Subject: Palletizing robot for our bagging lines

Hello,

We build bagging lines for feed mills, fertiliser plants and cement works. Our customers compare several bids, and they want the stacking done by a four-axis robot arm that stands on the floor. We expect to take 150 a year. It should sit in the middle of the market: price counts, but a line that stands still costs our customers more.

The arm must carry 180 kg, gripper included, at a radius of 3,238 mm. At 2.2 m from the swing axis, the tool face has to work from 0.4 to 2.0 m above the floor. The load must stay within half a degree of level, and positions must repeat within 0.5 mm either way. It swings 170° each way at up to 140°/s. The two arm axes reach 80 and 120°/s. The tool turns 360° each way at up to 340°/s, and must make a quarter turn with a 60 kg m² load in 1.2 s.

It runs two shifts a day. Nearly all full loads are handled within 2.3 m; the farthest places come up only now and then. If the power fails, the load must stay where it is.

Many mills put the robot on an upper floor, so it may weigh 1,700 kg at most and must stand within 1.1 by 0.9 m. The halls are dusty, at 0 to 40 °C. Grippers fit ISO 9409-1-125-6-M10 and need an 8 mm air hose and eight signal cores along the arm. We supply the control cabinet, which stands apart and takes 400 V three-phase.

The maker should have sheet metal work, welding, machining, grinding, painting and assembly in house. Foundries, forges, moulders, gear cutters, extruders, platers, board makers and the usual drive and bearing dealers can supply the rest.

Kind regards

# The design

**What the loads demand**

1. **Size for full reach, and for life nearer in.** The load weighs 180 × 9.81 = 1,766 N. Lengths of 1,250 mm for the lower arm and 1,400 mm for the forearm, with the elbow at its -65.2° limit, put the wrist 2,588 mm from the shoulder. The shoulder stands 390 mm ahead of the swing axis and the tool 260 mm ahead of the wrist, so the radius is 390 + 2,588 + 260 = 3,238 mm. The load puts 1,766 × 2.588 = 4,570 N·m on the shoulder. With the links I estimate 9,960 N·m.

**Keeping the load level**

2. **Two parallelograms, not a wrist motor.** A powered wrist would hold 1,766 × 0.26 = 459 N·m whenever it carries a full load. That is more than the 412 N·m of the reducer that turns the tool, so a larger one would ride at the end of the arm, where each kilogram costs 25 N·m at the shoulder. Instead, a rear rod holds a bell crank level and a front rod passes that on to the wrist.

3. **The forearm's tilt is limited to protect the front rod.** The rod's lever is shortest, 118 mm, with the forearm 20° above level. There the load pulls it with 459 / 0.118 = 3.9 kN, and the wrist adds about 1 kN. The rod ends are rated at 68 kN. The controller keeps the forearm between 20° above and 115° below level. The stops at shoulder and elbow don't guard this angle, which is the sum of both joints, so a cam on the forearm's tip opens a safety switch in the wrist.

4. **Rods that adjust.** Each 38 mm tube has a right-hand and a left-hand end, so turning it levels the flange. Both are set 0.2 mm short against sag.

**Carrying the arm without a heavier shoulder**

5. **A gas spring, not a counterweight.** At full reach the spring gives about 19 kN on a 213 mm lever, or 4.0 kN·m. A counterweight 0.5 m behind the axis would need about 815 kg for that and break the mass limit. The spring leaves about 6,000 N·m to the drive.

6. **The elbow motor sits on the elbow.** Motor and reducer weigh about 82 kg and cost 82 × 9.81 × 1.217 = 980 N·m at the shoulder. A push rod from below would save most of this, but adds a link, more pivots and another dead centre to avoid. The spring more than makes up for that weight.

**Four drives**

7. **One large servo model serves three axes.** It gives 35 N·m, 87.5 at peak, and 3,000 rpm; only the swing's brake must differ.

| Axis | Ratio | Motor at top speed | Rated / peak torque |
|---|---|---|---|
| Swing | 127.2 | 2,967 rpm | 3,136 / 7,840 N·m |
| Shoulder | 192.75 | 2,570 rpm | 4,900 / 12,250 N·m |
| Elbow | 144 | 2,880 rpm | 4,030 / 10,080 N·m |
| Tool (small servo) | 57 | 3,230 of 3,500 rpm | 412 / 1,029 N·m |

The elbow carries (180 + 50) × 9.81 × 1.4 = 3,160 N·m for load and wrist, plus the forearm's own weight. The cycloidal reducers' preloaded bearings also serve as the joint bearings.

**Leads through a turning base**

8. **A hollow swing reducer.** Its motor stands beside the axis and drives a 100-tooth gear round a fixed tube of 86 mm bore. The harness hangs free for 0.8 m, so 170° twists it by about 210° a metre; the cables are made for 360°. It then runs inside both arms, with loops at the joints. Air and signals end on the forearm's side.

**Stops and passive pivots**

9. **A swing dog that gives way.** Pads meet at ±170.4°. The dog is a plain 45 mm pin of S355, meant to fold before the 42CrMo4 stop or the castings suffer. Shoulder and elbow have cast lugs with polyurethane pads.

10. **Preloaded taper bearings in the crank and wrist pivots.** Play there would tilt the load. Spacers are ground to the measured gap less 0.03 mm.

**Making 150 a year**

- Base, turret, lower arm and crank are sand cast in ductile iron. Forearm and wrist are A356, since their weight acts far out. This volume pays for patterns but not for dies. Most cast sides have 1.2° of draft, and most machined faces 3 mm of stock.
- Shafts and pivot pins are turned from 42CrMo4, with ground seats where bearings or seals run. Sleeves and spacers are C45.
- The swing gear pair is 16MnCr5: hobbed, hardened and ground.
- Covers and gaskets are laser cut. The harness grommet over the tube is cut from sheet too; the others are moulded, to span cast walls 13 mm thick.
- Motors, reducers, gas spring, bearings, seals and rod ends are bought.

**Putting it together**

1. Build reducer, tube, bearings and gear into the turret. Lower it onto the base and fit 18 M16 screws from below.
2. Add the swing motor, shoulder reducer, lower arm and shoulder motor.
3. Add the forearm with its reducer and wrist bearings, then the elbow motor.
4. Fit crank shaft and crank, the bench-built wrist, and the rods.
5. Pull the harness, pack its openings in both arms with soft sealing putty, and close the arms over their gaskets. Fit the gas spring empty, and charge it only once its keepers are on.
6. Close the base, fill with grease and set the zero positions.

For service, the spring is bled before its keepers come off. Each drive has its own grease fill, vent and drain.

**Check against the brief**

- 180 kg: to be tested at full reach. By estimate the shoulder's drive carries 6,000 N·m there, over its reducer's rated 4,900 but under the 12,250 peak. The motor holds it with 31 of its 35 N·m.
- Radius 3,238 mm: met, with 0.4 mm to spare. A limit of -65° would leave it 0.6 mm short, so the elbow opens to -65.2°; the pads meet only at -67°.
- Tool face from 0.4 to 2.0 m at 2.2 m: met. With the forearm 20° up it reaches 745 + 1,228 + 479 - 178 = 2,274 mm. At 0.4 m the forearm is 56° down.
- Level within 0.5°: estimated at 0.17° with full load; to be tested.
- Repeatability of 0.5 mm: to be tested.
- Ranges: met. The swing's pads meet only past 170°, and the tool axis has no stop.
- Top speeds: met by the ratios above. The controller lowers speed with load and reach, so cycle time at full load is to be tested.
- Quarter turn in 1.2 s: met. Rated torque gives 412 / 60 = 6.9 rad/s², hence 0.96 s for the load alone, and the peak covers the rotor and friction.
- Two shifts: to be tested. I estimate that the shoulder stays under its rating out to 2.6 m; daily work at full reach would shorten the reducer's life. Its hours must still be worked out from the mean torque and speed of the real cycles.
- Holding without power: met. The shoulder brake holds 72 × 192.75 = 13,880 N·m against 9,960 even with the spring empty, the elbow's 10,370 against 3,160 plus the forearm's own weight.
- 1,700 kg: met, at 1,530 kg.
- 1.1 × 0.9 m: met, at about 0.98 × 0.81 m with the sockets, before the cabinet's plugs are on.
- Dust and 0 to 40 °C: to be tested. Drives, crank pivot, wrist pivot and rod ends have seals, since dust would wear open balls. The base has gaskets, and so have the covers on both arms, which would fill with dust otherwise: spacers squeeze the arms' foam from 3 to 2 mm, or by (3 - 2) / 3, a third. The forearm's plate has no holes for the user's lines; whoever needs more than air and signals drills it for a gland. The forearm's two tooling holes are plugged. The harness passes the arms' walls in five places. One grommet grips each lead in a web; at the other four the leads cross aslant, in a bend or as a tight bundle, where such a web wouldn't fit, so these are packed with putty. The leads lie still there.
- Tool flange, air, signals and 400 V: met, with six M10 on a 125 mm circle, an 8 mm hose, eight cores and 400 V motors.
- Price: not costed; suppliers' quotes and shop hours must be set against rival arms before release.

Other weak spots: by estimate, a swing at peak torque loads the shoulder's bearings to their full 11 kN·m of tilt. That leaves no room for error, so the tilt must be worked out in full and the swing's peak torque lowered to suit. With the forearm above level the tilt would be more, so there the controller must hold the swing under 6,200 N·m. But when the power fails, the swing's brake drops in at 72 × 127.2 = 9,160 N·m, which no controller limits. That motor needs a weaker brake, sized to keep the bearings within their tilt and to bear the heat of a stop from full speed; it costs a second motor variant and a longer stop, which the fence must allow for, and the swing dog must be checked for the crash energy that this brake no longer takes. Part of the elbow's cable loop stands out behind the arm. The ground bearing sets must stay with their castings. The dog is renewed after a crash. But it folds only at 90 kN or more, which is 90 × 0.285 = 26 kN·m about the swing axis, and much of that tilts the shoulder's bearings past their 11. What they bear for a moment must be worked out, and if that is too little, the dog must be made softer and given a longer way to take the same energy.

The model that follows still has the strong swing brake, which must be changed before it is released.

design.py (build123d, millimetres) builds the pieces and their assembly, and ends with product, the parts list, where each made piece names the folder of its shop programs. Its other words: bodies: what moves as one, the first standing still; joins: how the copies of a body hold; joints: a tree, each at 0 in the pose drawn; loops: pins that close a linkage; couples: gears, screws, belts and cables; followers: pushed along until they touch; cables: drawn only; order: each copy with the way it comes from, and how far; show: about six seconds of the product at work; stands: false if it is held, hung or bolted down; mounted: what a wall, door or bench holds; yearly: how many are made in a year; spec: the ratings, loads, sizes and flows of such a product; drives: what moves each axis; tools: tool points with their payload; unit: two parts of one bought reducer or screw. Part 1 of 5:

FILE: design.py
"""Four-axis palletizing robot, 180 kg at 3,238 mm. X is forward, Y along the arm's axes (motors on -Y), Z up."""
import math
from collections import namedtuple
from functools import cache

from build123d import *


# ---------------------------------------------------------------- skeleton
SHOULDER_OUT, SHOULDER_UP = 390, 745
ARM, FOREARM = 1250, 1400
WRIST_OUT = 260
LEAN, DROOP = -3, 53.3
REAR_PIN, FRONT_PIN = (-603, 238), (309, 238)  # the short sides of the two parallelograms
REAR_ROD_Y, FRONT_ROD_Y, SPRING_Y = 208, 190, 318  # the spring lies as near the arm as the harness between them allows
SPRING_AHEAD, SPRING_BELOW, SPRING_ALONG = 10, 230, 1065  # gas spring pins: before and under the shoulder, and up the lower arm
SWING_RANGE, SHOULDER_RANGE, ELBOW_RANGE, FLANGE_RANGE = (-170, 170), (-43, 88), (-65.2, 75), (-360, 360)
DROOP_RANGE = (-20, 115)  # of the forearm below level, which is shoulder and elbow together

# ---------------------------------------------------------------- shop standards
# Iron castings are EN-GJS-500-7 and 42CrMo4 is used as sold, quenched and tempered. Cap screws are class 12.9; all screws and pins go in with thread-locking sealant.
# The foundry ages A356 to T6, and the patterns have R3 in their inside corners; neither is drawn or listed
DRAFT, STOCK, SPOT = 1.2, 3, 2.5  # castings: degrees, millimetres left for machining, and the depth of a spot face
LEAD_IN, FIT = 0.8, 0.03  # chamfer at the mouth of a fit, and what a spigot is smaller than its bore
PITCH = {3: 0.5, 4: 0.7, 5: 0.8, 6: 1, 8: 1.25, 10: 1.5, 12: 1.75, 16: 2, 20: 2.5}
CLEARANCE = {3: 3.4, 4: 4.5, 5: 5.5, 6: 6.6, 8: 9, 10: 11, 12: 13.5, 16: 17.5, 20: 22}
TAP_DRILL = {3: 2.5, 4: 3.3, 5: 4.2, 6: 5, 8: 6.8, 10: 8.5, 12: 10.2, 16: 14, 20: 17.5}
SHEET_SCREW, SHEET_GRIP = (6, 16), 7  # the screws of floor plate and arm cover stretch over that length, since their holes are relieved above the thread
TOOLING_HOLE = 8  # holds a casting on the machine's table
ZERO_SLOT, ZERO_ANGLE = (8, 4), 100  # width and depth; a gauge key slides into the slots of both links when their axis is at zero
PAD_T, PAD_PLATE, PAD_COUNTERBORE = 10, 2, 11  # stop pads: polyurethane on a steel plate, with one sunk screw
SWING_PAD, SHOULDER_PAD, ELBOW_PAD = (40, 30), (40, 48), (30, 40)  # across and along the joint's axis

# ---------------------------------------------------------------- bought drives
Servo = namedtuple("Servo", "frame length step cap spigot circle screw shaft shaft_length key end_screw bearing seal face_ring plug")
LARGE_SERVO = Servo(180, 190, (86, 5), (68, 25), 114.3, 200, 12, 35, 79, (10, 8, 50, 5), 10, (40, 80, 18), (40, 62, 7), (125, 3), (34, 128, 118))
SMALL_SERVO = Servo(130, 175, (92, 32), (74, 50), 110, 145, 8, 22, 55, (6, 6, 32, 3.5), 6, (25, 52, 15), (25, 40, 7), (116, 2.5), (26, 90, 84))  # plug: size, out, up
SERVO_FLANGE, SERVO_SPIGOT, SERVO_SHOULDER, KEY_END, PLUG_THREAD = 16, 5, 6, 4, 7
SERVO_THREAD = 17  # the screws' holes end short of the grease behind them
Reducer = namedtuple("Reducer", "length carrier body flange flange_from flange_to case_bolts carrier_bolts bore crank planet gears stand seal bearing case_ring face_ring dowel")
SWING_REDUCER = Reducer(101, 310, 380, 440, 45, 80, (205, 24, 12), (125, 18, 16), 106, 116, 35, (103, 119), 8, 10, 16, (375, 3), (280, 3), (10, 24, 113))  # bolts: radius, count, thread
ARM_REDUCER = Reducer(128, 250, 284, 325, 38, 76, (152, 24, 12), (100, 18, 16), 62, 52, 30, (4, 20), 8, 11, 20, (279, 3), (174, 3), (10, 24, 112))  # dowel: diameter, length, radius on the carrier
WRIST_REDUCER = Reducer(68, 134, 158, 190, 26, 46, (87, 16, 8), (53, 12, 8), 40, 28, 12, (3, 12), 4, 6, 11, (154, 2.5), (88, 2), (6, 16, 60))
CASE_DOWEL_ANGLE, CARRIER_DOWEL_ANGLE = 90, 60  # one dowel clocks each case and each carrier
DIAMOND_PLAY, DIAMOND_LAND, DIAMOND_WAIST = 0.06, 0.2, 0.8  # these dowels have diamond heads, which give way toward the spigot; land and waist in diameters
ECCENTRIC, RING_PINS, RUNNING, REDUCER_FIT = 1.5, 40, 0.1, 0.12
SQUEEZE, GROOVE = 0.8, 1.35  # an O-ring's groove, in cords: depth and width
SWING_RATIO, SHOULDER_RATIO, ELBOW_RATIO, WRIST_RATIO = 35.61, 192.75, 144, 57
MODULE, PINION_TEETH, GEAR_TEETH, BACKLASH = 2.5, 28, 100, 0.15

# ---------------------------------------------------------------- base
FOOT_R, FOOT_HALF, FOOT_LOW, FOOT_RIM, FOOT_TOP = 420, 402, 8, 30, 46
PAD_IN, PAD_ARC, ANCHOR_R, ANCHOR_APART, ANCHOR_SEAT, ANCHOR_SLOT = 325, 34, 372, 84, 27, (146, 60)
DRUM_R, DRUM_TOP, DRUM_WALL, DRUM_CEILING = 316, 294, 38, 246
DRUM_RIBS, RIB_T, RIB_IN = (0, 45, 90, 135, 225, 270, 315), 30, 186
NECK_R, NECK_IN, NECK_TOP, NECK_FLOOR = 244, 226, 354, 305
SWING_SEAT, BASE_BORE = 300, 160
FORK_PAD, FORK_Y, FORK_HOLES, FORK_HOLE_Z = (332, 46, 100), 384, (-125, -68, 68, 125), 47
BOX_TOE, BOX_TOP, BOX_HALF, BOX_SLOPE, BOX_WALL = -548, 203, 144, 28, 16
WINDOW, PLATE, PLATE_T = (150, 220), (192, 264), 12  # thick enough for blind threads, so that none passes the gaskets by
GASKET_T, PLATE_SPACER = 6, (6.4, 10, 4)  # the spacers carry the screws, and squeeze the foam by a third
FLOOR_PLATE, FLOOR_BOLTS, FLOOR_SEAT = (624, 2), (298, 12, 6), 11  # its seat is milled with the pads, so the screws' heads stay 3.7 off the floor
FLOOR_BOSS = (24, 24)  # across and high: keeps the two screw holes under the connector box blind
LOCATING_HOLE = (16, 16)  # in two opposite pads, for the floor's pins
FLOOR_GASKET, FLOOR_SPACER = (568, 3), (6.4, 10, 2)  # bore and thickness of the foam ring, which is squeezed likewise and keeps its spacers captive; the covers on both arms have the same foam and spacers
PLATE_SCREWS = [(u, v) for u in (-86, 86) for v in (-122, -41, 41, 122)]
SOCKET, SOCKET_CUT, SOCKET_SCREWS, SOCKET_AT = (116, 43), (86, 35), (103, 32), (-84, -10)  # heavy-duty connectors, size 16 B: power, then signals
SOCKET_LEVERS = (128, 57)  # over both locking levers
BOARD, BOARD_T, BOARD_AT, BOARD_HOLES, STANDOFF = (100, 90), 1.6, (-16, 56), (90, 80), 10
BOARD_PLUG, CELLS, CELL_PEGS = (0, 36), [(-26, 0), (-26, -22)], [(2.75, 6), (49.25, -6)]  # AA holders: plus pin, and their pegs from there
AIR_INLET, EARTH_STUD, LUG_T, LOCK_WASHER = (56, 92), (56, 66), 1, (9.2, 1.8, 1.2)  # DIN 127 B, M5: outside, section, thickness
OUTLET_Z, OUTLET_PLUG, OUTLET_PROUD = 235, (24, 1.5, 12), 3  # the swing reducer's grease leaves at the drum's front
OUTLET_R, OUTLET_RING = 92, (12, 2.5)  # it comes down through the carrier
OUTLET_WAY, OUTLET_SLOPE, OUTLET_DROP = 17, 12, 2  # drilled aslant through the plug's hole, from just under its middle
BASE_EARTH_AT, BASE_CLIP_X, BASE_CLIP_Y = (-175, -105), -194, (-30, 30)  # on the drum's ceiling
STOP_R, STOP_T, STOP_BAR, STOP_STEP, STOP_POST, STOP_BOLTS = 285, 40, (144, 24), (64, 38), (30, 92), 52
STOP_ROOT = (44, 56)  # the post is thicker under its pads
STOP_DOWEL, STOP_DOWELS, STOP_FILLET = (20, 50), 16, 4  # two dowels take the stop's shear
DOG_D, DOG_LENGTH = 45, 91  # under the deck
DOG_BOSS, DOG_BOSS_TOP, DOG_SCREW, DOG_SCREW_Z = (-322, -232, 50), 492, (10, 80), 464  # the boss's back, front and half width; the dog goes in from above, and a cross screw keeps it

# ---------------------------------------------------------------- turret
SKIRT_R, SKIRT_LOW, SKIRT_STEP = 250, 357, 394
DECK_R, DECK_LOW, DECK_TOP, DECK_FAR = 324, 425, 448, 325
DOME_R, DOME_TOP, DOME_CEILING, DOME_BOSS, DOME_BOSS_TOP = 150, 482, 469, 74, 490
CRANK_GEAR_CEILING = 425  # both ceilings are cored, and stay 6 over the gears that turn under them
SWING_MOTOR_ANGLE, SWING_MOTOR_Z, PEDESTAL_R, PINION_WELL = 223, 520, 79, 96
HOUSING_R, HOUSING_NEAR, HOUSING_FAR, HOUSING_TOE, FACE_PAD_R, FACE_PAD_T = 160, -178, 70, 398, 149, 4
COLLAR_R, COLLAR_Y, BARREL_R, BARREL_Y = 171, -28, 183, (-10, 103)
SHOULDER_MOTOR_Y, MOTOR_POCKET, MOTOR_POCKET_R, MOTOR_WAY = -143, 184, 38, 78
BEAM_TOP, BEAM_BLEND, BEAM_ROUND, LUG_R, LUG_Y = DOME_TOP, 22, 32, 42, (226, 286)
LEG_X, LEG_FLARE, NOTCH_R = 150, 50, 40  # the back of the arch's front leg, its radius on the dome, and the radius where the arch meets the barrel
BUTTRESS_Y, BUTTRESS_WALL, BUTTRESS_FLARE, PLINTH_NEAR = (-88, 100), 30, 30, -128  # a box behind the housing, on a plinth level with the dome, leads the arm's moment to the bolt circle
# With 180 kg at reach the turret's corners carry 70 MPa at most, and 120 at the shoulder's peak torque, of the 150 that the iron endures with its margin.
LEAD_WINDOW = (-16, 562, 50)  # in the buttress, for the shoulder motor's leads: y, z and diameter
SHOULDER_STOPS, SHOULDER_STOP_R, SHOULDER_STOP_Y = (-32, 132), 228, ((70, 100), (44, 100))
LOW_STOP_R, LOW_STOP_Y = 214, (6, 72)  # the forward lug is lower where the folded forearm comes near it
ARCH_Y, HORN_Y, HORN_HEAD_R, HORN_HEAD_Y = (55, 87), (292, 325), 65, (274, 342)
TUBE_BORE, TUBE_FLANGE, TUBE_FLANGE_T, TUBE_TOP, TUBE_BOLTS = 86, 150, 10, 488, (66, 6, 6)
TUBE_LEAD_IN = (95, 20)  # the taper that opens the seal's lip, DIN 3760: its small end and its angle
TUBE_RING, TUBE_RING_Z, TUBE_SEAL, TUBE_SEAL_Z = (101, 3), 312, (100, 120, 12), 483
GROMMET_GRIP, LEAD_BUNDLE = 0.4, 22
GLAND_D, GLAND_T, GLAND_FLAT, (GLAND_BOLT_R, GLAND_SCREW) = 146, 4, 58, (66, 6)  # clamps the harness grommet over the tube; its flat clears the swing motor
GLAND_ANGLES = (45, 155, 260, 315)  # of its screws, from the flat: none lies under the arch, and plate and grommet fit one way only
GLAND_RUBBER, GLAND_SPACER, GLAND_SPREAD = 6, (6.4, 10, 5), 1.4  # each lead has a hole of its own, that much further out than its place in the bundle
HARNESS_WAYS = {"swing": (8, -26), "shoulder": (26, 4), "arm": (-12, 16)}  # each bundle's place in the tube
Lead = namedtuple("Lead", "d bundle place")
LEADS = {"swing power": Lead(14, "swing", (-3.5, 0)), "swing encoder": Lead(7, "swing", (7.2, 0)), "shoulder power": Lead(14, "shoulder", (-3.5, 0)), "shoulder encoder": Lead(7, "shoulder", (7.2, 0)),
         "elbow power": Lead(14, "arm", (-8, 0)), "elbow encoder": Lead(7, "arm", (3.5, -1.5)), "wrist power": Lead(10, "arm", (4.5, 8)), "wrist encoder": Lead(7, "arm", (11, -1.5)),
         "gripper": Lead(6, "arm", (-4.5, 10.5)), "air": Lead(8, "arm", (3, -10.5)), "earth": Lead(5, "arm", (-5.5, -10.5)), "limit": Lead(5, "arm", (9.7, -7.8))}
WRIST_LEADS = {"wrist power": (-3.9, 0), "wrist encoder": (4.3, -2.6), "limit": (3.2, 4.2)}  # their places in the small bundle that crosses to the wrist
CLIP_D, SMALL_CLIP_D, CLIP_EAR = 30, 18, 9  # P-clips: the bundle, and from there to the screw
HARNESS_SLOT, HARNESS_Y = (94, 50), 276  # cored, and lined with a grommet; the plane in which the harness passes between lower arm and gas spring
GROMMET_WALL, GROMMET_ROOM = 13, 9  # a wall is that thick at each grommet, for so far round its opening
GROMMET_LIPS, GROMMET_LIP_T, GROMMET_RIM = (5, 2.5), 3, 4  # the outer and the inner lip overlap the wall so far; the rim lines the opening
GROMMET_WEB, GROMMET_FLARE = 4, 6  # the web that closes the forearm's grommet round its leads; the angle at which each bore opens both ways
GEAR_HUB, GEAR_LOW, GEAR_WEB, GEAR_FACE, GEAR_BORE, GEAR_RIM, GEAR_BOLTS = (160, 236), 419, 22, 22, 118, 210, (71, 8, 8)
GEAR_BEARING, GEAR_BEARING_Z, GEAR_SPACER, GEAR_HUB_TOP = (100, 125, 13), 415, (108, 15), 35  # two bearings, the upper one level with the teeth
GEAR_END_PLAY = 0.2  # over the lower outer ring, so that the screws clamp the two gears and not the ring
PINION_HUB, PINION_LENGTH, PINION_FACE, PINION_WASHER = 56, 75, 26, (45, 8.5)  # the washer is thick, so that its screw has length to stretch
CIRCLIP_GROOVE, CIRCLIP_T = (96.5, 3.15), 3  # DIN 471 100 x 3

# ---------------------------------------------------------------- lower arm
ARM_NEAR, ARM_FAR, ARM_PARTING, ARM_WALL = 108, 254, 124, 23
ARM_ROOT_R, ARM_HEAD_R, HEAD_FLANGE_R, HEAD_FLANGE_Y = 175, 140, 183, 148
OUTPUT_Y, OUTPUT_RECESS, OUTPUT_SPIGOT = 132, 298, 6  # both reducers' output faces
HEAD_TRACK = 332  # the face is milled where the reducers' case screws sweep past it
POCKET_D, POCKET_Y = 244, 165
BLOCK_R, BLOCK_ANGLES, BLOCK_Y = (188, 228), (58, 87), 50  # the angles are those of the pads' faces
ZERO_PAD = (26, 28)
HEAD_STOPS, ELBOW_STOP_R = (52, 222), 220
ELBOW_OUTLET_Y, ELBOW_OUTLET_R, ELBOW_OUTLET_SLOPE = 160, 72, 8  # the elbow reducer's grease leaves at the back of the head
BRACKET_Y, BRACKET_PAD_Y = 318, 286  # the rib, and the pad beside it that carries the spring's boss
POCKET_CLIP_AT, POCKET_CLIP_BOSS, ENTRY_AT = (183, 36), (52, 22), (202, 135)  # y and z of the clip in the shoulder's pocket, and of the slot from there into the arm, whose grommet's room keeps off the screws' seat
ARM_COVER_AT, ARM_COVER, ARM_COVER_T, ARM_WINDOW = (80, 480), (450, 150), 2, (170, 96)
ARM_EXIT, ARM_CLIPS, ARM_EARTH_AT = (150, 814), (400, 570), (105, 335)
LOOP_CLIP_AT, LOOP_CLIP_ANGLE = (118, 872), 135  # where the elbow's loop begins, and the way it sets out

# ---------------------------------------------------------------- forearm
FOREARM_Y, FOREARM_PARTING, FOREARM_CORNER, FOREARM_WALL = (-74, 66), -4, 30, 13
FOREARM_ROOT_R, FOREARM_TIP_R = 177, 62
ELBOW_MOTOR_Y, GREASE_FLOOR_Y = -27, 1  # the two faces of the wall between motor and reducer
ELBOW_LUG_ANGLES, ELBOW_LUG_Y = (127.5, 155), (62, 148)  # the angles are those of the pads' faces
LUG_FOOT_Y, LUG_FLARE = 20, 12  # the lug's foot rises from the barrel's thick wall at that y, and runs out over so many degrees at each end
HATCH_X, HATCH_Z, HATCH_SLOPE, HATCH, HATCH_T, HATCH_WINDOW = 1180, 82, 2.6, (190, 92), 6, (1108, 1258, 56)
LEAD_OPENING, LEAD_OPENING_BACK = (66, 48, 12), 89  # before the plate: length, width and corner, and how far it lies behind the wrist's pivot
TIP_CLIP_AT = (1215, -42)  # under the plate, on a boss of the floor
FOREARM_ENTRY, FOREARM_CLIP_R, FOREARM_CLIP_ANGLE = (216, 42), 206, -15  # the elbow's loop ends beside the barrel
GRIPPER_PORTS = [(1120, 5), (1180, 5)]  # air and signals, on the far side, where the wrist's motor never comes

# ---------------------------------------------------------------- bell crank, pivots and rods
CRANK_Y, CRANK_ROOT_R, CRANK_EYE_R, CRANK_HUB_R, CRANK_HUB_Y = (258, 290), 106, 50, 72, (202, 294)
CRANK_RIB_Y = 325  # a rib on the far side stiffens the front leg, which the overhung rod bends
TAPER = (50, 90, 21.75, 20, 17)  # bearing 30210: bore, outside, width, inner ring, outer ring
PIVOT_SEAL, PIVOT_RELIEF, PIVOT_STEP = (60, 80, 8), 84, 16
CRANK_SLEEVE, WRIST_SLEEVE, SLEEVE_BORE = 22.5, 72.5, 78
# The outer rings are clamped on a sleeve, and the inner rings on a spacer; both are turned with fitting stock. The sleeve is ground first, so that it and the outer rings are 0.04 longer
# than the gauged room between the bore's shoulder and the spigot. Bearings and sleeve are then stacked and gauged, and the spacer is ground to the gap less the preload.
# The four stay together as a set, with their casting and its cap or seal carrier; they are drawn for nominal widths.
PIVOT_SPACER_D, PRELOAD, SLEEVE_STOCK, FITTING_STOCK = 58, 0.03, 0.5, 0.9
SPACER_BAND = (77, 40)  # the wrist's spacer rests on this band in its sleeve, in line with the bearings, until the shaft comes
SHAFT_FLANGE, SHAFT_FLANGE_T, SHAFT_PILOT, SHAFT_BOLTS = 160, 20, (50, 6), (60, 8, 12)
NUT_D, NUT_T, NUT_PITCH, TAB_T, TAB_SLOT = 70, 11, 1.5, 1.25, (6, 47.5)  # KM10 and MB10
CAP_D, CAP_T, CAP_DOME, CAP_BOLTS, CAP_RING = 132, 8, (92, 15), (57, 6, 6), (86, 2.5)
CARRIER_D, CARRIER_T, CARRIER_BOSS, CARRIER_BOLTS = 120, 8, 88, (53, 4, 5)
CAM_R, CAM_T, CAM_RAMP, CAM_DWELL = 72, 4, 29.5, 18  # the limit cam's two lobes; a ramp leaves its base circle so many degrees before each end of the range
SWITCH, SWITCH_HOLES, SWITCH_ROLLER, SWITCH_TRAVEL = (50, 30, 16), (22, 20), (12, 4), 5  # limit switch, EN 50047 miniature size; its holes: from its front, and apart
SWITCH_OUT, ROLLER_OUT, SWITCH_BOSS = 90, 75, 40  # from the wrist's pivot to the switch and to its free roller
EYE_BORE, EYE_WIDTH, EYE_D, EYE_BODY, EYE_BALL, EYE_REACH, EYE_THREAD = 25, 31, 60, 22, 42.86, 94, (24, 2, 57)  # rod ends M24 x 2, right and left: turning the tube sets its length
ROD_D, ROD_BORE, ROD_SHORT, JAM_NUT = 38, 22, 54, (36, 12)
ROD_FLATS, FLAT_LENGTH, FLAT_AT = 34, 20, 135  # for the spanner that turns the tube
# Both rods are set 0.2 shorter than their arms, so that the flange comes level under load; they are drawn as long as their arms
PIN_HEAD, PIN_HEAD_T, PIN_BOSS, PIN_SPOT = 32, 10, 54, 78
PIN_PILOT, PIN_THREAD, PIN_WASHER = 14, (20, 26), (44, 4)  # the washer spreads the ball's narrow face over the casting
EYE_SEAT = EYE_WIDTH / 2 + PIN_WASHER[1]  # from a rod's plane to the face of its boss
ANCHOR_PIN_D, ANCHOR_PIN_HEAD = 48, 14
SPRING_D, SPRING_ROD, SPRING_BARREL, SPRING_GUIDE, SPRING_STROKE = 90, 40, (150, 900), 90, 240
SPRING_EYE_D, SPRING_EYE_BODY = 100, 32
SPRING_BORE, SPRING_BEARING_D, SPRING_WIDTH, SPRING_RACE = 40, 80, 28, 71  # sealed spherical roller bearings BS2-2208-2RS, 98 kN, which last 250 million turns at 19 kN
SPRING_SHANK, SPRING_COLLAR, SPRING_BOSS, SPRING_PRESS = (45, 34), (48, 5), 80, 0.03  # the spring's 19 kN bends a pin by 45 MPa
KEEPER, KEEPER_SCREW = (48, 6), (12, 90)  # the screw runs through the pin into the casting
SPRING_SEAT = SPRING_WIDTH / 2 + SPRING_COLLAR[1]

# ---------------------------------------------------------------- wrist
WRIST_HALF, WRIST_WALL, CHEEK_R, CHEEK_IN, CHEEK_SEAT, CHEEK_RECESS = 130, 12, 68, 78, 106, 92
WRIST_NOSE, WRIST_FLOOR = 100, -52
FORK_DEPTH, FORK_CORNER = 85, 20  # the floor's notch for the forearm; on both sides of it the floor runs on into the cheeks' bosses
NOSE_ROWS = [(-80, 372), (0, 416), (100, 442), (190, 434), (270, 402)]  # height, and how far the nose stands out there
EAR_R, EAR_Y = 52, 96
EAR_RIB, WRIST_CLIP_AT = (190, 345), (105, -40)  # the ear runs on down the cup's wall to its floor
WRIST_BOSS_LOW, WRIST_MOTOR_Z, FLANGE_T = -103, -25, 29
HEAD_D, HEAD_T, HEAD_BOLTS = 90, 8, (38, 4, 6)
WRIST_CAP_D, WRIST_CAP_T, WRIST_CAP_SPIGOT = 132, 2, 7
TOOL_BOLTS, TOOL_RECESS, TOOL_DOWEL, TOOL_RIM = (62.5, 6, 10), (80, 8), (10, 12), 3  # ISO 9409-1-125-6-M10
FLANGE_OUTLET_Z, FLANGE_OUTLET_R = 10, 32  # the wrist reducer's grease leaves at the flange's rim


# ================================================================ drawing aids
Hub = namedtuple("Hub", "x y r")
Holes = namedtuple("Holes", "places d depth tap pitch reamed left", defaults=(0, 0, False, False))
Seat = namedtuple("Seat", "place d depth inner cored fit island", defaults=(0, False, False, 0))
Notch = namedtuple("Notch", "place start end")
HANGING = (Align.CENTER, Align.CENTER, Align.MAX)


def polar(r, angle, centre=(0, 0)):
    return centre[0] + r * math.cos(math.radians(angle)), centre[1] + r * math.sin(math.radians(angle))


def slope(run, angle=DRAFT):
    return run * math.tan(math.radians(angle))


def side(y):
    """The sketch plane at y, with x to the right and z up."""
    return Plane.XZ.offset(-y)


def far(y, x=0, z=0):
    """A face that looks toward +Y; near, up and down likewise."""
    return Pos(x, y, z) * Rot(-90, 0, 0)


def near(y, x=0, z=0):
    return Pos(x, y, z) * Rot(90, 0, 0)


def up(z, x=0, y=0):
    return Pos(x, y, z)


def down(z, x=0, y=0):
    return Pos(x, y, z) * Rot(180, 0, 0)


def facing(point, way):
    return Location(Plane(point, z_dir=way))


def flip(place, depth=0):
    """The opposite face of a wall of that depth."""
    return place * down(-depth)


def ring_of(place, bolts, start=None):
    """A bolt circle (radius, count, ...) on a face; it straddles the x axis unless start is given."""
    radius, count = bolts[:2]
    return [place * Pos(*polar(radius, (180 / count if start is None else start) + 360 * k / count)) for k in range(count)]


def pad_seats(angles, r, y, widest=None):
    """The two ends of a stop block about the Y axis, behind the radial faces of its pads; widest: the y from which it is drafted."""
    back, tilt = (PAD_T, 0) if widest is None else (PAD_T + slope(widest - y), DRAFT)
    return [Pos(0, y) * Rot(0, turn - angle, 0) * Pos(r * (-1 if turn else 1), 0, -back) * Rot(tilt, 0, 0) for angle, turn in zip(angles, (180, 0))]


def outline(nodes, inset=0):
    """A closed wire, anticlockwise: (x, y, r) is a corner with that radius, a Hub a circle that it wraps."""
    spots = [Vector(n[0], n[1]) for n in nodes]
    wraps = [n.r if isinstance(n, Hub) else 0 for n in nodes]
    count, ways, spans = len(nodes), [], []
    for k in range(count):
        run, step = spots[(k + 1) % count] - spots[k], wraps[k] - wraps[(k + 1) % count]
        ways.append(math.atan2(run.Y, run.X) + math.asin(step / run.length))
        shared = all(nodes[i][2] and not wraps[i] for i in (k, (k + 1) % count))
        spans.append(math.sqrt(run.length**2 - step**2) * (0.48 if shared else 0.96))
    bends = []
    for k, node in enumerate(nodes):
        turn = (ways[k] - ways[k - 1]) % math.tau if wraps[k] else math.remainder(ways[k] - ways[k - 1], math.tau)
        normals = [Vector(math.sin(a), -math.cos(a)) for a in (ways[k - 1], ways[k - 1] + turn / 2, ways[k])]
        mitre = normals[1] / math.cos(turn / 2)
        r = wraps[k] or math.copysign(min(node[2], min(spans[k - 1], spans[k]) / abs(math.tan(turn / 2))), turn)
        centre = spots[k] if wraps[k] else spots[k] - mitre * r
        bends.append([centre + n * (r - inset) for n in normals] if r else [spots[k] - mitre * inset])
    edges = []
    for bend, following in zip(bends, bends[1:] + bends[:1]):
        edges += [Edge.make_three_point_arc(*bend)] if len(bend) == 3 else []
        edges.append(Edge.make_line(bend[-1], following[0]))
    return Wire(edges)


def slab(nodes, y0, y1, widest=None, edge=0, inset=0, draft=DRAFT):
    """A cast plate between two values of y, drafted away from the widest one, with rounded edges."""
    levels = [y0, y1] if widest is None or not y0 < widest < y1 else [y0, widest, y1]
    wires = [side(y) * outline(nodes, inset + (0 if widest is None else slope(abs(y - widest), draft))) for y in levels]
    body = Solid.make_loft(wires, ruled=True)
    ends = body.faces().sort_by(Axis.Y)
    return body.fillet(edge, [*ends[0].edges(), *ends[-1].edges()]) if edge else body


def both_views(side_view, section):
    """The body that has one outline in x and z, and another in y and z."""
    xs, ys = ([node[0] for node in nodes] for nodes in (side_view, section))
    bar = Solid.extrude(Face(Plane.YZ.offset(min(xs) - 50) * outline(section)), (max(xs) - min(xs) + 100, 0, 0))
    return slab(side_view, min(ys) - 1, max(ys) + 1) & bar


def sector(radii, angles, back=0):
    """Corners of a block that follows an arc; its ends lie that far behind the two radial lines."""
    middle, corners = sum(angles) / 2, []
    for r in radii:
        half = (angles[1] - angles[0]) / 2 - math.degrees(math.asin(back / r))
        corners.append([(*polar(r, middle - half), 0), (*polar(r / math.cos(math.radians(half)), middle), r), (*polar(r, middle + half), 0)])
    inner, outer = corners
    return [inner[0], *outer, inner[2], inner[1]]


def turned(*profile):
    """A body of revolution about Z from (radius, z) corners."""
    with BuildPart() as body:
        with BuildSketch(Plane.XZ):
            Polygon(*profile, align=None)
        revolve(axis=Axis.Z)
    return body.part


def eased(*profile, edge=LEAD_IN):
    """An anticlockwise profile with its square outer corners chamfered."""
    corners = []
    for before, corner, after in zip(profile[-1:] + profile[:-1], profile, profile[1:] + profile[:1]):
        come, go = Vector(corner) - Vector(before), Vector(after) - Vector(corner)
        square = corner[0] > 0 and come.normalized().cross(go.normalized()).Z > 0.99 and min(come.length, go.length) > 2.4 * edge
        corners += [tuple(Vector(corner) + way.normalized() * edge)[:2] for way in (-come, go)] if square else [corner]
    return corners


def hexagon(flats, z0, z1):
    with BuildPart() as prism:
        with BuildSketch(Plane.XY.offset(z0)):
            RegularPolygon(flats / 2, 6, major_radius=False)
        extrude(amount=z1 - z0)
    return prism.part


def groove(o_ring, z):
    """Floor diameter and both edges of the groove for an O-ring (bore, cord) that sits round a spigot."""
    return o_ring[0], z - GROOVE * o_ring[1] / 2, z + GROOVE * o_ring[1] / 2


def collar_groove(floor, z0, z1):
    return ring(floor, floor + 20, z0, z1)


def face_groove(o_ring):
    """The groove for an O-ring in a face at z = 0; it is cut both ways."""
    bore, cord = o_ring
    return ring(bore + cord - GROOVE * cord, bore + cord + GROOVE * cord, -SQUEEZE * cord, SQUEEZE * cord)


def ring(bore, d, z0, z1):
    return turned((bore / 2, z0), (d / 2, z0), (d / 2, z1), (bore / 2, z1))


def cone(d, z0, z1, draft=DRAFT):
    """A drafted round of diameter d at z0."""
    return turned((0, z0), (d / 2, z0), (d / 2 - slope(abs(z1 - z0), draft), z1), (0, z1))


def tapped(places, d, depth, pitch=0):
    return Holes(places, d - pitch if pitch else TAP_DRILL[d], depth + 3 * (pitch or PITCH[d]), d, pitch or PITCH[d])


def tapped_through(places, d, wall, pitch=0):
    return tapped(places, d, wall + 2.5 * (pitch or PITCH[d]), pitch)


def clear(places, d, depth):
    return Holes(places, CLEARANCE[d], depth + 1)


def relieved(name, places, clamped):
    """Holes for the screws of a thin sheet: a clearance hole that makes up their grip, and the thread below it."""
    (d, length), relief = SHEET_SCREW, SHEET_GRIP - clamped
    return {name: Holes(places, CLEARANCE[d], relief), name + " threads": tapped([at * up(-relief) for at in places], d, length - SHEET_GRIP + 2 * PITCH[d])}


def drilled(holes):
    """What drill and tap take out, from the face down."""
    r, thread = holes.d / 2, holes.depth - 3 * holes.pitch
    mouth = [(holes.tap / 2, 1), (holes.tap / 2, -thread), (r, -thread)] if holes.tap else [(r + LEAD_IN + 1, 1), (r, -LEAD_IN)] if holes.reamed else [(r, 1)]
    tool = turned((0, 1), *mouth, (r, -holes.depth), (0, -holes.depth - r / math.tan(math.radians(59))))
    return [place * tool for place in holes.places]


def milled(seat):
    """What the cutter takes out; a seat that fits has a lead-in, and an island in its middle stays."""
    r, island = seat.d / 2, seat.island / 2
    mouth = [(r + LEAD_IN, 0), (r, -LEAD_IN)] if seat.fit else [(r, 0)]
    return seat.place * turned((island, STOCK + 2), (mouth[0][0], STOCK + 2), *mouth, (r, -seat.depth), (island, -seat.depth))


def cored(seats):
    """The same seats as they are cast, with stock and draft; nothing bears on the floor of a blind one, so it has no stock."""
    return [s.place * cone(s.d - 2 * STOCK, STOCK + 1, (STOCK if s.inner else 0) - s.depth, 2) for s in seats.values() if s.cored]


def zero_slot(notch):
    """A radial slot along a face's x, between the cutter's two end places."""
    with BuildPart() as slot:
        with BuildSketch(notch.place * up(-ZERO_SLOT[1], (notch.start + notch.end) / 2)):
            SlotCenterToCenter(abs(notch.end - notch.start), ZERO_SLOT[0])
        extrude(amount=ZERO_SLOT[1] + 1)
    return slot.part


def machined(casting, seats, holes, notches=()):
    with BuildPart() as piece:
        add(casting)
        for seat in seats.values():
            add(milled(seat), mode=Mode.SUBTRACT)
        for group in holes.values():
            add(drilled(group), mode=Mode.SUBTRACT)
        for notch in notches:
            add(zero_slot(notch), mode=Mode.SUBTRACT)
    return piece.part


def gear_teeth(teeth):
    """The face of an involute spur gear, 20 degrees, with a tooth on +X."""
    pitch_r, pressure = MODULE * teeth / 2, math.radians(20)
    base_r, root_r, tip_r = pitch_r * math.cos(pressure), pitch_r - 1.25 * MODULE, pitch_r + MODULE
    involute = lambda a: math.tan(a) - a
    half = lambda r: math.degrees((math.pi * MODULE / 2 - BACKLASH) / (2 * pitch_r) + involute(pressure) - involute(math.acos(min(base_r / r, 1))))
    start = max(base_r, root_r)
    radii, edges = [start + (tip_r - start) * k / 4 for k in range(5)], []
    for k in range(teeth):
        at, after = 360 * k / teeth, 360 * (k + 1) / teeth
        edges.append(Edge.make_spline([Vector(polar(r, at - half(r))) for r in radii]))
        edges.append(Edge.make_three_point_arc(polar(tip_r, at - half(tip_r)), polar(tip_r, at), polar(tip_r, at + half(tip_r))))
        edges.append(Edge.make_spline([Vector(polar(r, at + half(r))) for r in reversed(radii)]))
        floor = [polar(root_r, a) for a in (at + half(start), (at + after) / 2, after - half(start))]
        edges.append(Edge.make_three_point_arc(*floor))
        if start > root_r:
            edges += [Edge.make_line(polar(start, at + half(start)), floor[0]), Edge.make_line(floor[2], polar(start, after - half(start)))]
    return Face(Wire(edges))


# ================================================================ where the links stand
SHOULDER = (SHOULDER_OUT, SHOULDER_UP)
ELBOW = polar(ARM, 90 - LEAN, SHOULDER)
WRIST = polar(FOREARM, -DROOP, ELBOW)
ANCHOR = (SHOULDER_OUT + REAR_PIN[0], SHOULDER_UP + REAR_PIN[1])
SPRING_FOOT = (SHOULDER_OUT + SPRING_AHEAD, SHOULDER_UP - SPRING_BELOW)
SPRING_HEAD = polar(SPRING_ALONG, 90 - LEAN, SHOULDER)
ON_ARM = Pos(SHOULDER[0], 0, SHOULDER[1]) * Rot(0, LEAN, 0)
ON_FOREARM = Pos(ELBOW[0], 0, ELBOW[1]) * Rot(0, DROOP, 0)
ON_CRANK = Pos(ELBOW[0], 0, ELBOW[1])
ON_WRIST = Pos(WRIST[0], 0, WRIST[1])


def motor_seat(face, servo, wall):
    """Pilot and screws of a servo's flange."""
    return Seat(face, servo.spigot, SERVO_SPIGOT + 2, fit=True), tapped(ring_of(face, (servo.circle / 2, 4)), servo.screw, wall)


def reducer_seats(x, z):
    """The barrel that takes an arm reducer's case; turret and forearm have the same."""
    shoulder = OUTPUT_Y - ARM_REDUCER.flange_to
    return {"case flange": Seat(far(BARREL_Y[1], x, z), ARM_REDUCER.flange + 5, BARREL_Y[1] - shoulder, ARM_REDUCER.body - 10, True),
            "case pilot": Seat(far(shoulder, x, z), ARM_REDUCER.body, 27, ARM_REDUCER.body - 10, fit=True)}


def case_holes(x, z):
    return tapped(ring_of(far(OUTPUT_Y - ARM_REDUCER.flange_to, x, z), ARM_REDUCER.case_bolts), 12, 26)


def case_dowel(output, unit):
    """Where a reducer's case is dowelled to its housing, with x radial; output is the reducer's output face."""
    return output * Rot(0, 0, CASE_DOWEL_ANGLE) * up(-unit.flange_to, unit.case_bolts[0])


def carrier_dowel(output, unit):
    return output * Rot(0, 0, CARRIER_DOWEL_ANGLE) * down(0, unit.dowel[2])


def dowel_holes(dowel, *places):
    return Holes(list(places), dowel[0], dowel[1] / 2 + 1)


def clip_screw(clip, d=CLIP_D):
    return clip * Pos(d / 2 + CLIP_EAR, 0)


def pin_seats(name, face, bore=EYE_BORE, pilot=PIN_PILOT, spot=PIN_SPOT, core=False):
    """Spot face and bored pilot for a pin; face is where its washer or collar bears."""
    return {name + " spot": Seat(face * up(SPOT), spot, SPOT), name + " pilot": Seat(face, bore, pilot + 2, cored=core, fit=True)}


def pin_thread(*faces):
    return tapped([face * up(-PIN_PILOT - 2) for face in faces], PIN_THREAD[0], PIN_THREAD[1] + 2)


def spring_seats(face, core=False):
    return pin_seats("spring", face, *SPRING_SHANK, SPRING_BOSS + 8, core)


def keeper_thread(face):
    return tapped([face * up(-SPRING_SHANK[1] - 2)], KEEPER_SCREW[0], 19)


def pivot_seats(mouth, length):
    """A pivot's stepped bore: two bearings and their sleeve, room for the cage, then the seal."""
    shoulder = length - PIVOT_STEP - TAPER[2] + TAPER[4]
    return {"bearings": Seat(mouth, TAPER[1], shoulder, PIVOT_SEAL[1] - 2 * STOCK, fit=True),
            "cage room": Seat(mouth * up(-shoulder), PIVOT_RELIEF, 8, PIVOT_SEAL[1] - 2 * STOCK),
            "seal": Seat(flip(mouth, length), PIVOT_SEAL[1], length - shoulder - 7, PIVOT_SEAL[1] - 2 * STOCK, fit=True)}


def motor_pocket(face, depth, stock=0):
    """The square well in which a large servo stands."""
    with BuildPart() as well:
        with BuildSketch(face * up(stock)):
            RectangleRounded(MOTOR_POCKET - 2 * stock, MOTOR_POCKET - 2 * stock, MOTOR_POCKET_R - stock)
        extrude(amount=depth, taper=-DRAFT if stock else 0)
    return well.part


# ================================================================ base
BOX_FACE = Pos(BOX_TOE, 0, FOOT_LOW) * Rot(0, BOX_SLOPE - 90, 0) * Pos((BOX_TOP - FOOT_LOW) / math.cos(math.radians(BOX_SLOPE)) / 2, 0, 0)
ON_PLATE = BOX_FACE * up(PLATE_SPACER[2])
ON_BOARD = ON_PLATE * down(-STANDOFF, *BOARD_AT)
PAD_PLACES = [Rot(0, 0, 45 + 90 * k) for k in range(4)]
STOP_SEAT, STOP_SEAT_SIZE = up(DRUM_TOP - SPOT, STOP_R), (STOP_T + 7, STOP_BAR[0] + 12)
STOP_PINS = [STOP_SEAT * Pos(0, s * STOP_DOWELS) for s in (-1, 1)]
SWING_OUTPUT, OUTLET_RUN = down(SWING_SEAT), DRUM_R - slope(OUTLET_Z - FOOT_TOP) - OUTLET_R
SWING_OUTLET = Pos(OUTLET_R + OUTLET_RUN, 0, OUTLET_Z) * Rot(0, 90, 0)
BASE_EARTH, BASE_TOOLING = down(DRUM_CEILING, *BASE_EARTH_AT) * Rot(0, 0, -90), ring_of(up(NECK_FLOOR), (195, 4), 22.5)
BASE_CLIPS = [down(DRUM_CEILING, BASE_CLIP_X, y) * Rot(0, 0, 90) for y in BASE_CLIP_Y]
BASE_NOTCH = Notch(up(NECK_TOP) * Rot(0, 0, ZERO_ANGLE), NECK_R + 6, NECK_IN + 10)
BASE_SEATS = {
    "carrier pilot": Seat(up(NECK_FLOOR), SWING_REDUCER.carrier, NECK_FLOOR - SWING_SEAT, BASE_BORE - 10, fit=True),
    "carrier screws": Seat(down(DRUM_CEILING), 300, 2, BASE_BORE - 10),
    "floor plate": Seat(down(FOOT_LOW), FLOOR_PLATE[0] + 4, FLOOR_SEAT - FOOT_LOW, 2 * (DRUM_R - DRUM_WALL) - 10),
}
BASE_HOLES = {
    "carrier": clear(ring_of(up(SWING_SEAT), SWING_REDUCER.carrier_bolts), 16, SWING_SEAT - DRUM_CEILING),
    "anchors": clear([pad * up(ANCHOR_SEAT, ANCHOR_R, s * ANCHOR_APART / 2) for pad in PAD_PLACES for s in (-1, 1)], 20, ANCHOR_SEAT),
    "stop": tapped([STOP_SEAT * Pos(0, s * STOP_BOLTS) for s in (-1, 1)], 16, 30),
    "stop dowels": dowel_holes(STOP_DOWEL, *STOP_PINS)._replace(reamed=True),
    "carrier dowel": dowel_holes(SWING_REDUCER.dowel, carrier_dowel(SWING_OUTPUT, SWING_REDUCER)),
    "locating": Holes([pad * down(0, ANCHOR_R) for pad in PAD_PLACES[::2]], *LOCATING_HOLE),
    "fork pads": tapped([face(s * (FORK_Y + FORK_PAD[1] / 2 - slope(FORK_HOLE_Z - FOOT_LOW)), x, FORK_HOLE_Z) for face, s in ((near, -1), (far, 1)) for x in FORK_HOLES], 16, 26),
    "plate": tapped([BOX_FACE * Pos(u, v) for u, v in PLATE_SCREWS], 6, 14),
    "outlet plug": tapped([SWING_OUTLET], OUTLET_PLUG[0], OUTLET_PLUG[2], OUTLET_PLUG[1]),
    "outlet way": Holes([Pos(OUTLET_R + OUTLET_RUN, 0, OUTLET_Z - OUTLET_DROP) * Rot(0, 90 + OUTLET_SLOPE, 0)], OUTLET_WAY, OUTLET_RUN / math.cos(math.radians(OUTLET_SLOPE))),
    "outlet": Holes([up(SWING_SEAT, OUTLET_R)], TOOLING_HOLE, SWING_SEAT - OUTLET_Z + OUTLET_DROP - slope(OUTLET_RUN, OUTLET_SLOPE)),
    "clips": tapped([clip_screw(at) for at in BASE_CLIPS], 6, 13),
    **relieved("floor", ring_of(down(FLOOR_SEAT), FLOOR_BOLTS), FLOOR_SPACER[2] + FLOOR_PLATE[1]),
    "earth": tapped([BASE_EARTH], 5, 9),
    "tooling": Holes(BASE_TOOLING, TOOLING_HOLE, NECK_FLOOR - DRUM_CEILING + 1),
    "plugs": tapped(BASE_TOOLING, 10, 11, 1),
}


def box_body(inset):
    """The connector box behind the drum, or the room in it."""
    with BuildPart() as box:
        for z in (FLOOR_SEAT + inset + 1 if inset else FOOT_LOW, BOX_TOP - inset):
            toe = BOX_TOE + slope(z - FOOT_LOW, BOX_SLOPE) + inset / math.cos(math.radians(BOX_SLOPE))
            with BuildSketch(Plane.XY.offset(z)), Locations((toe, 0)):
                Rectangle(-toe - 200, 2 * (BOX_HALF - inset - slope(z - FOOT_LOW)), align=(Align.MIN, Align.CENTER))
        loft(ruled=True)
        fillet(box.faces().sort_by(Axis.Z)[-1].edges().sort_by(Axis.X)[:3], 8)
    return box.part


@cache
def base_outer():
    drum_top_r = DRUM_R - slope(DRUM_TOP - FOOT_TOP)
    with BuildPart() as base:
        with BuildSketch(Plane.XZ) as profile:
            Polygon((0, FOOT_LOW), (FOOT_R, FOOT_LOW), (FOOT_R - slope(FOOT_RIM - FOOT_LOW), FOOT_RIM), (DRUM_R, FOOT_TOP), (drum_top_r, DRUM_TOP),
                    (NECK_R, DRUM_TOP), (NECK_R - slope(NECK_TOP - DRUM_TOP), NECK_TOP), (NECK_IN + 1.5, NECK_TOP), (NECK_IN, NECK_FLOOR), (0, NECK_FLOOR), align=None)
            fillet([v for v in profile.vertices() if v.X > 1 and FOOT_LOW < v.Y < NECK_TOP], 4)
        revolve(axis=Axis.Z)
        with BuildSketch(Plane.XY.offset(FOOT_LOW)):  # flats at the sides
            Rectangle(3 * FOOT_R, 2 * FOOT_HALF)
        extrude(amount=NECK_TOP, taper=DRAFT, mode=Mode.INTERSECT)
        with BuildSketch(Plane.XY.offset(FOOT_LOW)), Locations((0, FORK_Y), (0, -FORK_Y)):
            RectangleRounded(*FORK_PAD[:2], 18)
        extrude(amount=FORK_PAD[2], taper=DRAFT)
        add(box_body(0))
        pad = extrude(Face(outline(sector((PAD_IN, FOOT_R - 2), (-PAD_ARC / 2, PAD_ARC / 2)))).moved(up(FOOT_LOW)), FOOT_LOW + STOCK, (0, 0, -1), mode=Mode.PRIVATE)
        pad = pad.solid().draft(pad.faces().filter_by(lambda f: abs(f.normal_at().Z) < 0.1), Plane.XY.offset(FOOT_LOW), -DRAFT)
        add([place * pad for place in PAD_PLACES])
    return base.part


def drum_rib():
    with BuildPart() as rib:
        for z, inner in ((FOOT_LOW + 12, DRUM_R - DRUM_WALL - 36), (DRUM_CEILING + 2, RIB_IN)):
            with BuildSketch(Plane.XY.offset(z)), Locations((inner, 0)):
                RectangleRounded(DRUM_R - 10 - inner, RIB_T + 2 * slope(z), 10, align=(Align.MIN, Align.CENTER))
        loft(ruled=True)
    return rib.part


@cache
def base_room():
    inside = DRUM_R - DRUM_WALL
    with BuildPart() as room:
        with BuildSketch(Plane.XZ) as profile:
            Polygon((0, -20), (inside + 1, -20), (inside - slope(DRUM_CEILING), DRUM_CEILING), (BASE_BORE / 2, DRUM_CEILING), (BASE_BORE / 2, NECK_FLOOR + 10), (0, NECK_FLOOR + 10), align=None)
            fillet([v for v in profile.vertices() if v.X > BASE_BORE and v.Y > 0], 14)
        revolve(axis=Axis.Z)
        with Locations(*[Rot(0, 0, angle) for angle in DRUM_RIBS]):
            add(drum_rib(), mode=Mode.SUBTRACT)
        add(box_body(BOX_WALL))
        add([at * cone(FLOOR_BOSS[0], -FLOOR_BOSS[1], 0, -8) for at in BASE_HOLES["floor"].places], mode=Mode.SUBTRACT)
        with BuildSketch(BOX_FACE * up(5)):
            RectangleRounded(*WINDOW, 12)
        extrude(amount=-BOX_WALL - 10)
    return room.part

def make_base():
    with BuildPart() as base:
        add(base_outer())
        add(base_room(), mode=Mode.SUBTRACT)
        split(bisect_by=Plane.XY)
        with Locations(*[pad * up(ANCHOR_SEAT, ANCHOR_R) * Rot(0, 0, 90) for pad in PAD_PLACES]):
            add(extrude(Face(outline([Hub(s * (ANCHOR_SLOT[0] - ANCHOR_SLOT[1]) / 2, 0, ANCHOR_SLOT[1] / 2) for s in (-1, 1)])), FOOT_TOP, mode=Mode.PRIVATE), mode=Mode.SUBTRACT)
        with BuildSketch(STOP_SEAT):
            RectangleRounded(*STOP_SEAT_SIZE, 11)
        extrude(amount=5, mode=Mode.SUBTRACT)
    return machined(base.part, BASE_SEATS, BASE_HOLES, [BASE_NOTCH])


SOCKET_HOLES = [(u * SOCKET_SCREWS[0] / 2, v + w * SOCKET_SCREWS[1] / 2) for v in SOCKET_AT for u in (-1, 1) for w in (-1, 1)]
BOARD_CORNERS = [(u * BOARD_HOLES[0] / 2, v * BOARD_HOLES[1] / 2) for u in (-1, 1) for v in (-1, 1)]
AIR_THREAD = (13.16, 1.337, 11.8)  # G1/4: diameter, pitch, tap drill
PLATE_HOLES = {
    "screws": clear([up(PLATE_T, *at) for at in PLATE_SCREWS], 6, PLATE_T),
    "sockets": tapped([up(PLATE_T, *at) for at in SOCKET_HOLES], 4, 6.5),
    "standoffs": tapped([down(0, BOARD_AT[0] + u, BOARD_AT[1] + v) for u, v in BOARD_CORNERS], 3, 7),
    "earth": tapped([down(0, *EARTH_STUD)], 5, 7),
    "air": Holes([up(PLATE_T, *AIR_INLET)], AIR_THREAD[2], PLATE_T + 8, *AIR_THREAD[:2]),
}


@cache
def connector_plate_blank():
    with BuildSketch() as blank:
        RectangleRounded(*PLATE, 8)
        with Locations(*[(0, v) for v in SOCKET_AT]):
            RectangleRounded(*SOCKET_CUT, 3, mode=Mode.SUBTRACT)
    return blank.sketch


def make_connector_plate():
    with BuildPart() as plate:
        extrude(connector_plate_blank(), PLATE_T)
    return machined(plate.part, {}, PLATE_HOLES)


@cache
def plate_gasket_blank():
    with BuildSketch() as blank:
        RectangleRounded(*PLATE, 8)
        RectangleRounded(*WINDOW, 12, mode=Mode.SUBTRACT)
        with Locations(*PLATE_SCREWS):
            Circle(PLATE_SPACER[1] / 2, mode=Mode.SUBTRACT)
    return blank.sketch


def make_plate_gasket():
    with BuildPart() as gasket:
        extrude(plate_gasket_blank(), GASKET_T)
    return gasket.part


@cache
def floor_plate_blank():
    with BuildSketch() as blank:
        Circle(FLOOR_PLATE[0] / 2)
        with Locations(*ring_of(Location(), FLOOR_BOLTS)):
            Circle(CLEARANCE[6] / 2, mode=Mode.SUBTRACT)
    return blank.sketch


def make_floor_plate():
    with BuildPart() as plate:
        extrude(floor_plate_blank(), FLOOR_PLATE[1])
    return plate.part


@cache
def floor_gasket_blank():
    with BuildSketch() as blank:
        Circle(FLOOR_PLATE[0] / 2)
        Circle(FLOOR_GASKET[0] / 2, mode=Mode.SUBTRACT)
        with Locations(*ring_of(Location(), FLOOR_BOLTS)):
            Circle((FLOOR_SPACER[1] - GROMMET_GRIP) / 2, mode=Mode.SUBTRACT)
    return blank.sketch


def make_floor_gasket():
    with BuildPart() as gasket:
        extrude(floor_gasket_blank(), FLOOR_GASKET[1])
    return gasket.part


def make_battery_board():
    with BuildPart() as board:
        with BuildSketch():
            Rectangle(*BOARD)
            with Locations(*BOARD_CORNERS):
                Circle(1.6, mode=Mode.SUBTRACT)
            with Locations(*CELLS), Locations(*CELL_PEGS):
                Circle(1.3, mode=Mode.SUBTRACT)
        extrude(amount=BOARD_T)
    return board.part


# The dog is the part that gives. It holds the swing's peak torque at 195 MPa; in a crash it folds at 90 to 155 kN, which post, screws and dowels bear, and is then renewed.
# Folded by 50 degrees, with the pad, its own rubbing and the brakes over 15 degrees of swing, it takes the 10 kJ of 180 kg at full reach and speed.
ON_STOP, STOP_TIERS = STOP_SEAT * Location(Plane.YZ) * up(-STOP_T / 2), (STOP_BAR, STOP_STEP, STOP_ROOT, STOP_POST)
STOP_BUMPERS = [Pos(0, STOP_POST[1] - SWING_PAD[1] / 2 - 2, STOP_T / 2) * Rot(0, s * 90, 0) * up(STOP_POST[0] / 2) for s in (-1, 1)]
STOP_HOLES = {
    "screws": clear([far(STOP_BAR[1], s * STOP_BOLTS, STOP_T / 2) for s in (-1, 1)], 16, STOP_BAR[1]),
    "dowels": dowel_holes(STOP_DOWEL, *(near(0, s * STOP_DOWELS, STOP_T / 2) for s in (-1, 1)))._replace(reamed=True),
    "bumpers": tapped_through(STOP_BUMPERS[:1], 6, STOP_POST[0]),
}


def make_swing_stop():
    with BuildPart() as stop:
        with BuildSketch() as profile:
            for size in STOP_TIERS:
                Rectangle(*size, align=(Align.CENTER, Align.MIN))
            roots = [(upper[0] / 2, lower[1]) for lower, upper in zip(STOP_TIERS, STOP_TIERS[1:])]
            fillet([v for v in profile.vertices() if (round(abs(v.X)), round(v.Y)) in roots], STOP_FILLET)
        extrude(amount=STOP_T)
    return machined(stop.part, {}, STOP_HOLES)


# ================================================================ turret
SWING_MOTOR = up(SWING_MOTOR_Z, *polar(MODULE * (PINION_TEETH + GEAR_TEETH) / 2, SWING_MOTOR_ANGLE)) * Rot(0, 0, SWING_MOTOR_ANGLE + 180 - 5.5 * 360 / PINION_TEETH)
SHOULDER_MOTOR = near(SHOULDER_MOTOR_Y, *SHOULDER) * Rot(0, 0, -90)
CASE_SEAT = SWING_SEAT + SWING_REDUCER.flange_to
FACE_PAD_Y = HOUSING_NEAR - FACE_PAD_T
DOG_SEAT, DOG_SCREW_SEAT = down(DECK_LOW, -STOP_R), facing((DOG_BOSS[0], 0, DOG_SCREW_Z), (-1, 0, 0))
DOG_GRIP = -STOP_R + DOG_D / 2 - DOG_BOSS[0]  # from the cross screw's head to its thread
ANCHOR_FACE = far(REAR_ROD_Y - EYE_SEAT, *ANCHOR)
SPRING_FOOT_FACE = far(SPRING_Y - SPRING_SEAT, *SPRING_FOOT)
# Each drive has its nipple low and its vent at the top, so that the grease rises over every gear; the elbow's vent is uppermost with the forearm 60 degrees down
SHOULDER_GREASE, ELBOW_GREASE = ([polar(120, angle) for angle in pair] for pair in ((210, 90), (210, 150)))
LEAD_R, LEAD_HOLE = 130, 34  # where a large servo's leads go into its casting
SHOULDER_LEADS, ELBOW_LEADS = near(FACE_PAD_Y, SHOULDER_OUT, SHOULDER_UP - LEAD_R), near(FOREARM_Y[0], 0, -LEAD_R)
SHOULDER_PORTS = [near(FACE_PAD_Y, SHOULDER_OUT + x, SHOULDER_UP + z) for x, z in SHOULDER_GREASE]
SWING_PORTS = [facing((*polar(SKIRT_R - 6, 150), 410), (*polar(1, 150), 0)), up(DOME_TOP, *polar(112, 115))]
WEB_TOP, WEB_BACK = SPRING_FOOT[1] + LUG_R, 229
TURRET_CLIP = Pos(WEB_BACK, HARNESS_Y, WEB_TOP) * Rot(0, -45, 0) * Pos(-22, 0) * Rot(0, 0, -90)  # on the web's slope, aimed at the shoulder axis; its screw's axis passes over the bridge
ON_GLAND = up(DOME_BOSS_TOP) * Rot(0, 0, SWING_MOTOR.orientation.Z - 90)  # x toward the swing motor's side
GLAND_SCREWS = [polar(GLAND_BOLT_R, angle) for angle in GLAND_ANGLES]
CABLE_WAY_Y = -52  # beyond it the cable way keeps clear of the grease room all round
TURRET_NOTCHES = {"swing": Notch(down(SKIRT_LOW) * Rot(0, 0, -ZERO_ANGLE), SKIRT_R + 6, NECK_IN + 10), "shoulder": Notch(far(BARREL_Y[1], *SHOULDER) * Rot(0, 0, -ZERO_ANGLE), BARREL_R + 6, BARREL_R - 10)}
HOUSING = [(SHOULDER_OUT - HOUSING_R, DECK_LOW, 0), (HOUSING_TOE, DECK_LOW, 0), Hub(*SHOULDER, HOUSING_R)]
ARCH_BACK = [(-385, 985, 300), (-452, 745, 300), (-326, 545, 220), (-DECK_R, DECK_TOP - 8, 0)]
ARCH = [(240, DECK_TOP - 8, 0), (240, 880, 0), (225, 880, 0), (225, 753, NOTCH_R), (10, 1015, 900), Hub(ANCHOR[0] + 22, ANCHOR[1], 87), *ARCH_BACK]
LEG_FOOT = [(LEG_X - LEG_FLARE - 8, DOME_TOP - 1, 0), (LEG_X, DOME_TOP - 1, LEG_FLARE)]
ARCH_WINDOW = [(-165, 400, 0), (LEG_FOOT[0][0], 400, 0), *LEG_FOOT, (LEG_X, 735, 260), (-20, 878, 400), (-222, 900, 110), (-248, 660, 300), (-175, 520, 200)]
HORN = [(-150, DECK_TOP - 8, 0), (-255, 640, 300), (-225, 860, 250), Hub(ANCHOR[0], ANCHOR[1], HORN_HEAD_R - 3), (-375, 960, 300), *ARCH_BACK[1:]]
WEB = [(WEB_BACK - WEB_TOP + DECK_TOP - 10, DECK_TOP - 10, 0), (260, DECK_TOP - 10, 0), (260, WEB_TOP, 0), (WEB_BACK, WEB_TOP, 30)]  # backs the spring's lug
YOKE = [(200, DECK_LOW - 20, 0), (HOUSING_TOE + 40, DECK_LOW - 20, 0), Hub(*SPRING_FOOT, LUG_R), (WEB_BACK + 16, WEB_TOP, 0), (200, WEB_TOP - 50, 0)]
YOKE_SECTION = [(HOUSING_FAR - 10, DECK_LOW, 0), (LUG_Y[1], DECK_LOW, BEAM_ROUND), (LUG_Y[1], WEB_TOP + 10, 0), (LUG_Y[0], WEB_TOP + 10, 0), (LUG_Y[0], BEAM_TOP, BEAM_BLEND), (HOUSING_FAR, BEAM_TOP, BEAM_BLEND),
                (HOUSING_FAR, WEB_TOP + 10, 0), (HOUSING_FAR - 10, WEB_TOP + 10, 0)]
PLINTH = [(0, PLINTH_NEAR + 20, 0), (60, PLINTH_NEAR, 60), (260, PLINTH_NEAR, 0), (260, LUG_Y[0] + 10, 0), (190, LUG_Y[0] + 10, 0), (70, 170, 120), (0, 100, 0)]
BUTTRESS = [(LEG_FOOT[0][0], DECK_TOP, 0), (260, DECK_TOP, 0), (260, 810, 0), (LEG_X, 650, 120), *LEG_FOOT[::-1]]
BUTTRESS_SECTION = [(BUTTRESS_Y[0] - BUTTRESS_FLARE - 2, DOME_TOP - 1, 0), (BUTTRESS_Y[0] - BUTTRESS_FLARE - 2, DECK_TOP, 0), (BUTTRESS_Y[1] + BUTTRESS_FLARE + 2, DECK_TOP, 0), (BUTTRESS_Y[1] + BUTTRESS_FLARE + 2, DOME_TOP - 1, 0),
                    (BUTTRESS_Y[1], DOME_TOP - 1, BUTTRESS_FLARE), (BUTTRESS_Y[1], 820, 0), (BUTTRESS_Y[0], 820, 0), (BUTTRESS_Y[0], DOME_TOP - 1, BUTTRESS_FLARE)]
WAY_BACK, ROOM_BACK, ROOM_FLOOR = SHOULDER_OUT - HOUSING_R + BUTTRESS_WALL, LEG_X + BUTTRESS_WALL, 460
CABLE_WAYS = [([(WAY_BACK, 456, 24), (390, 456, 16), (484, 632, 16), (WAY_BACK, 632, 24)], HOUSING_NEAR + 22, CABLE_WAY_Y),  # behind the motor's face, under the reducer, and in the buttress
              ([(WAY_BACK + 4, ROOM_FLOOR, 24), (388, ROOM_FLOOR, 16), (442, 562, 16), (WAY_BACK + 4, 562, 24)], CABLE_WAY_Y - 40, 40),
              ([(ROOM_BACK, ROOM_FLOOR, 24), (376, ROOM_FLOOR, 16), (205, 672, 16), (ROOM_BACK, 640, 24)], BUTTRESS_Y[0] + BUTTRESS_WALL, 36),
              ([(ROOM_BACK, ROOM_FLOOR, 24), (234, ROOM_FLOOR, 16), (234, 630, 16), (ROOM_BACK, 630, 24)], 0, BUTTRESS_Y[1] - BUTTRESS_WALL - 4)]
BRIDGE = [(-262, 835, 10), (-160, 890, 10), (-172, 915, 10), (-275, 860, 10)]  # ties the horn to the arch
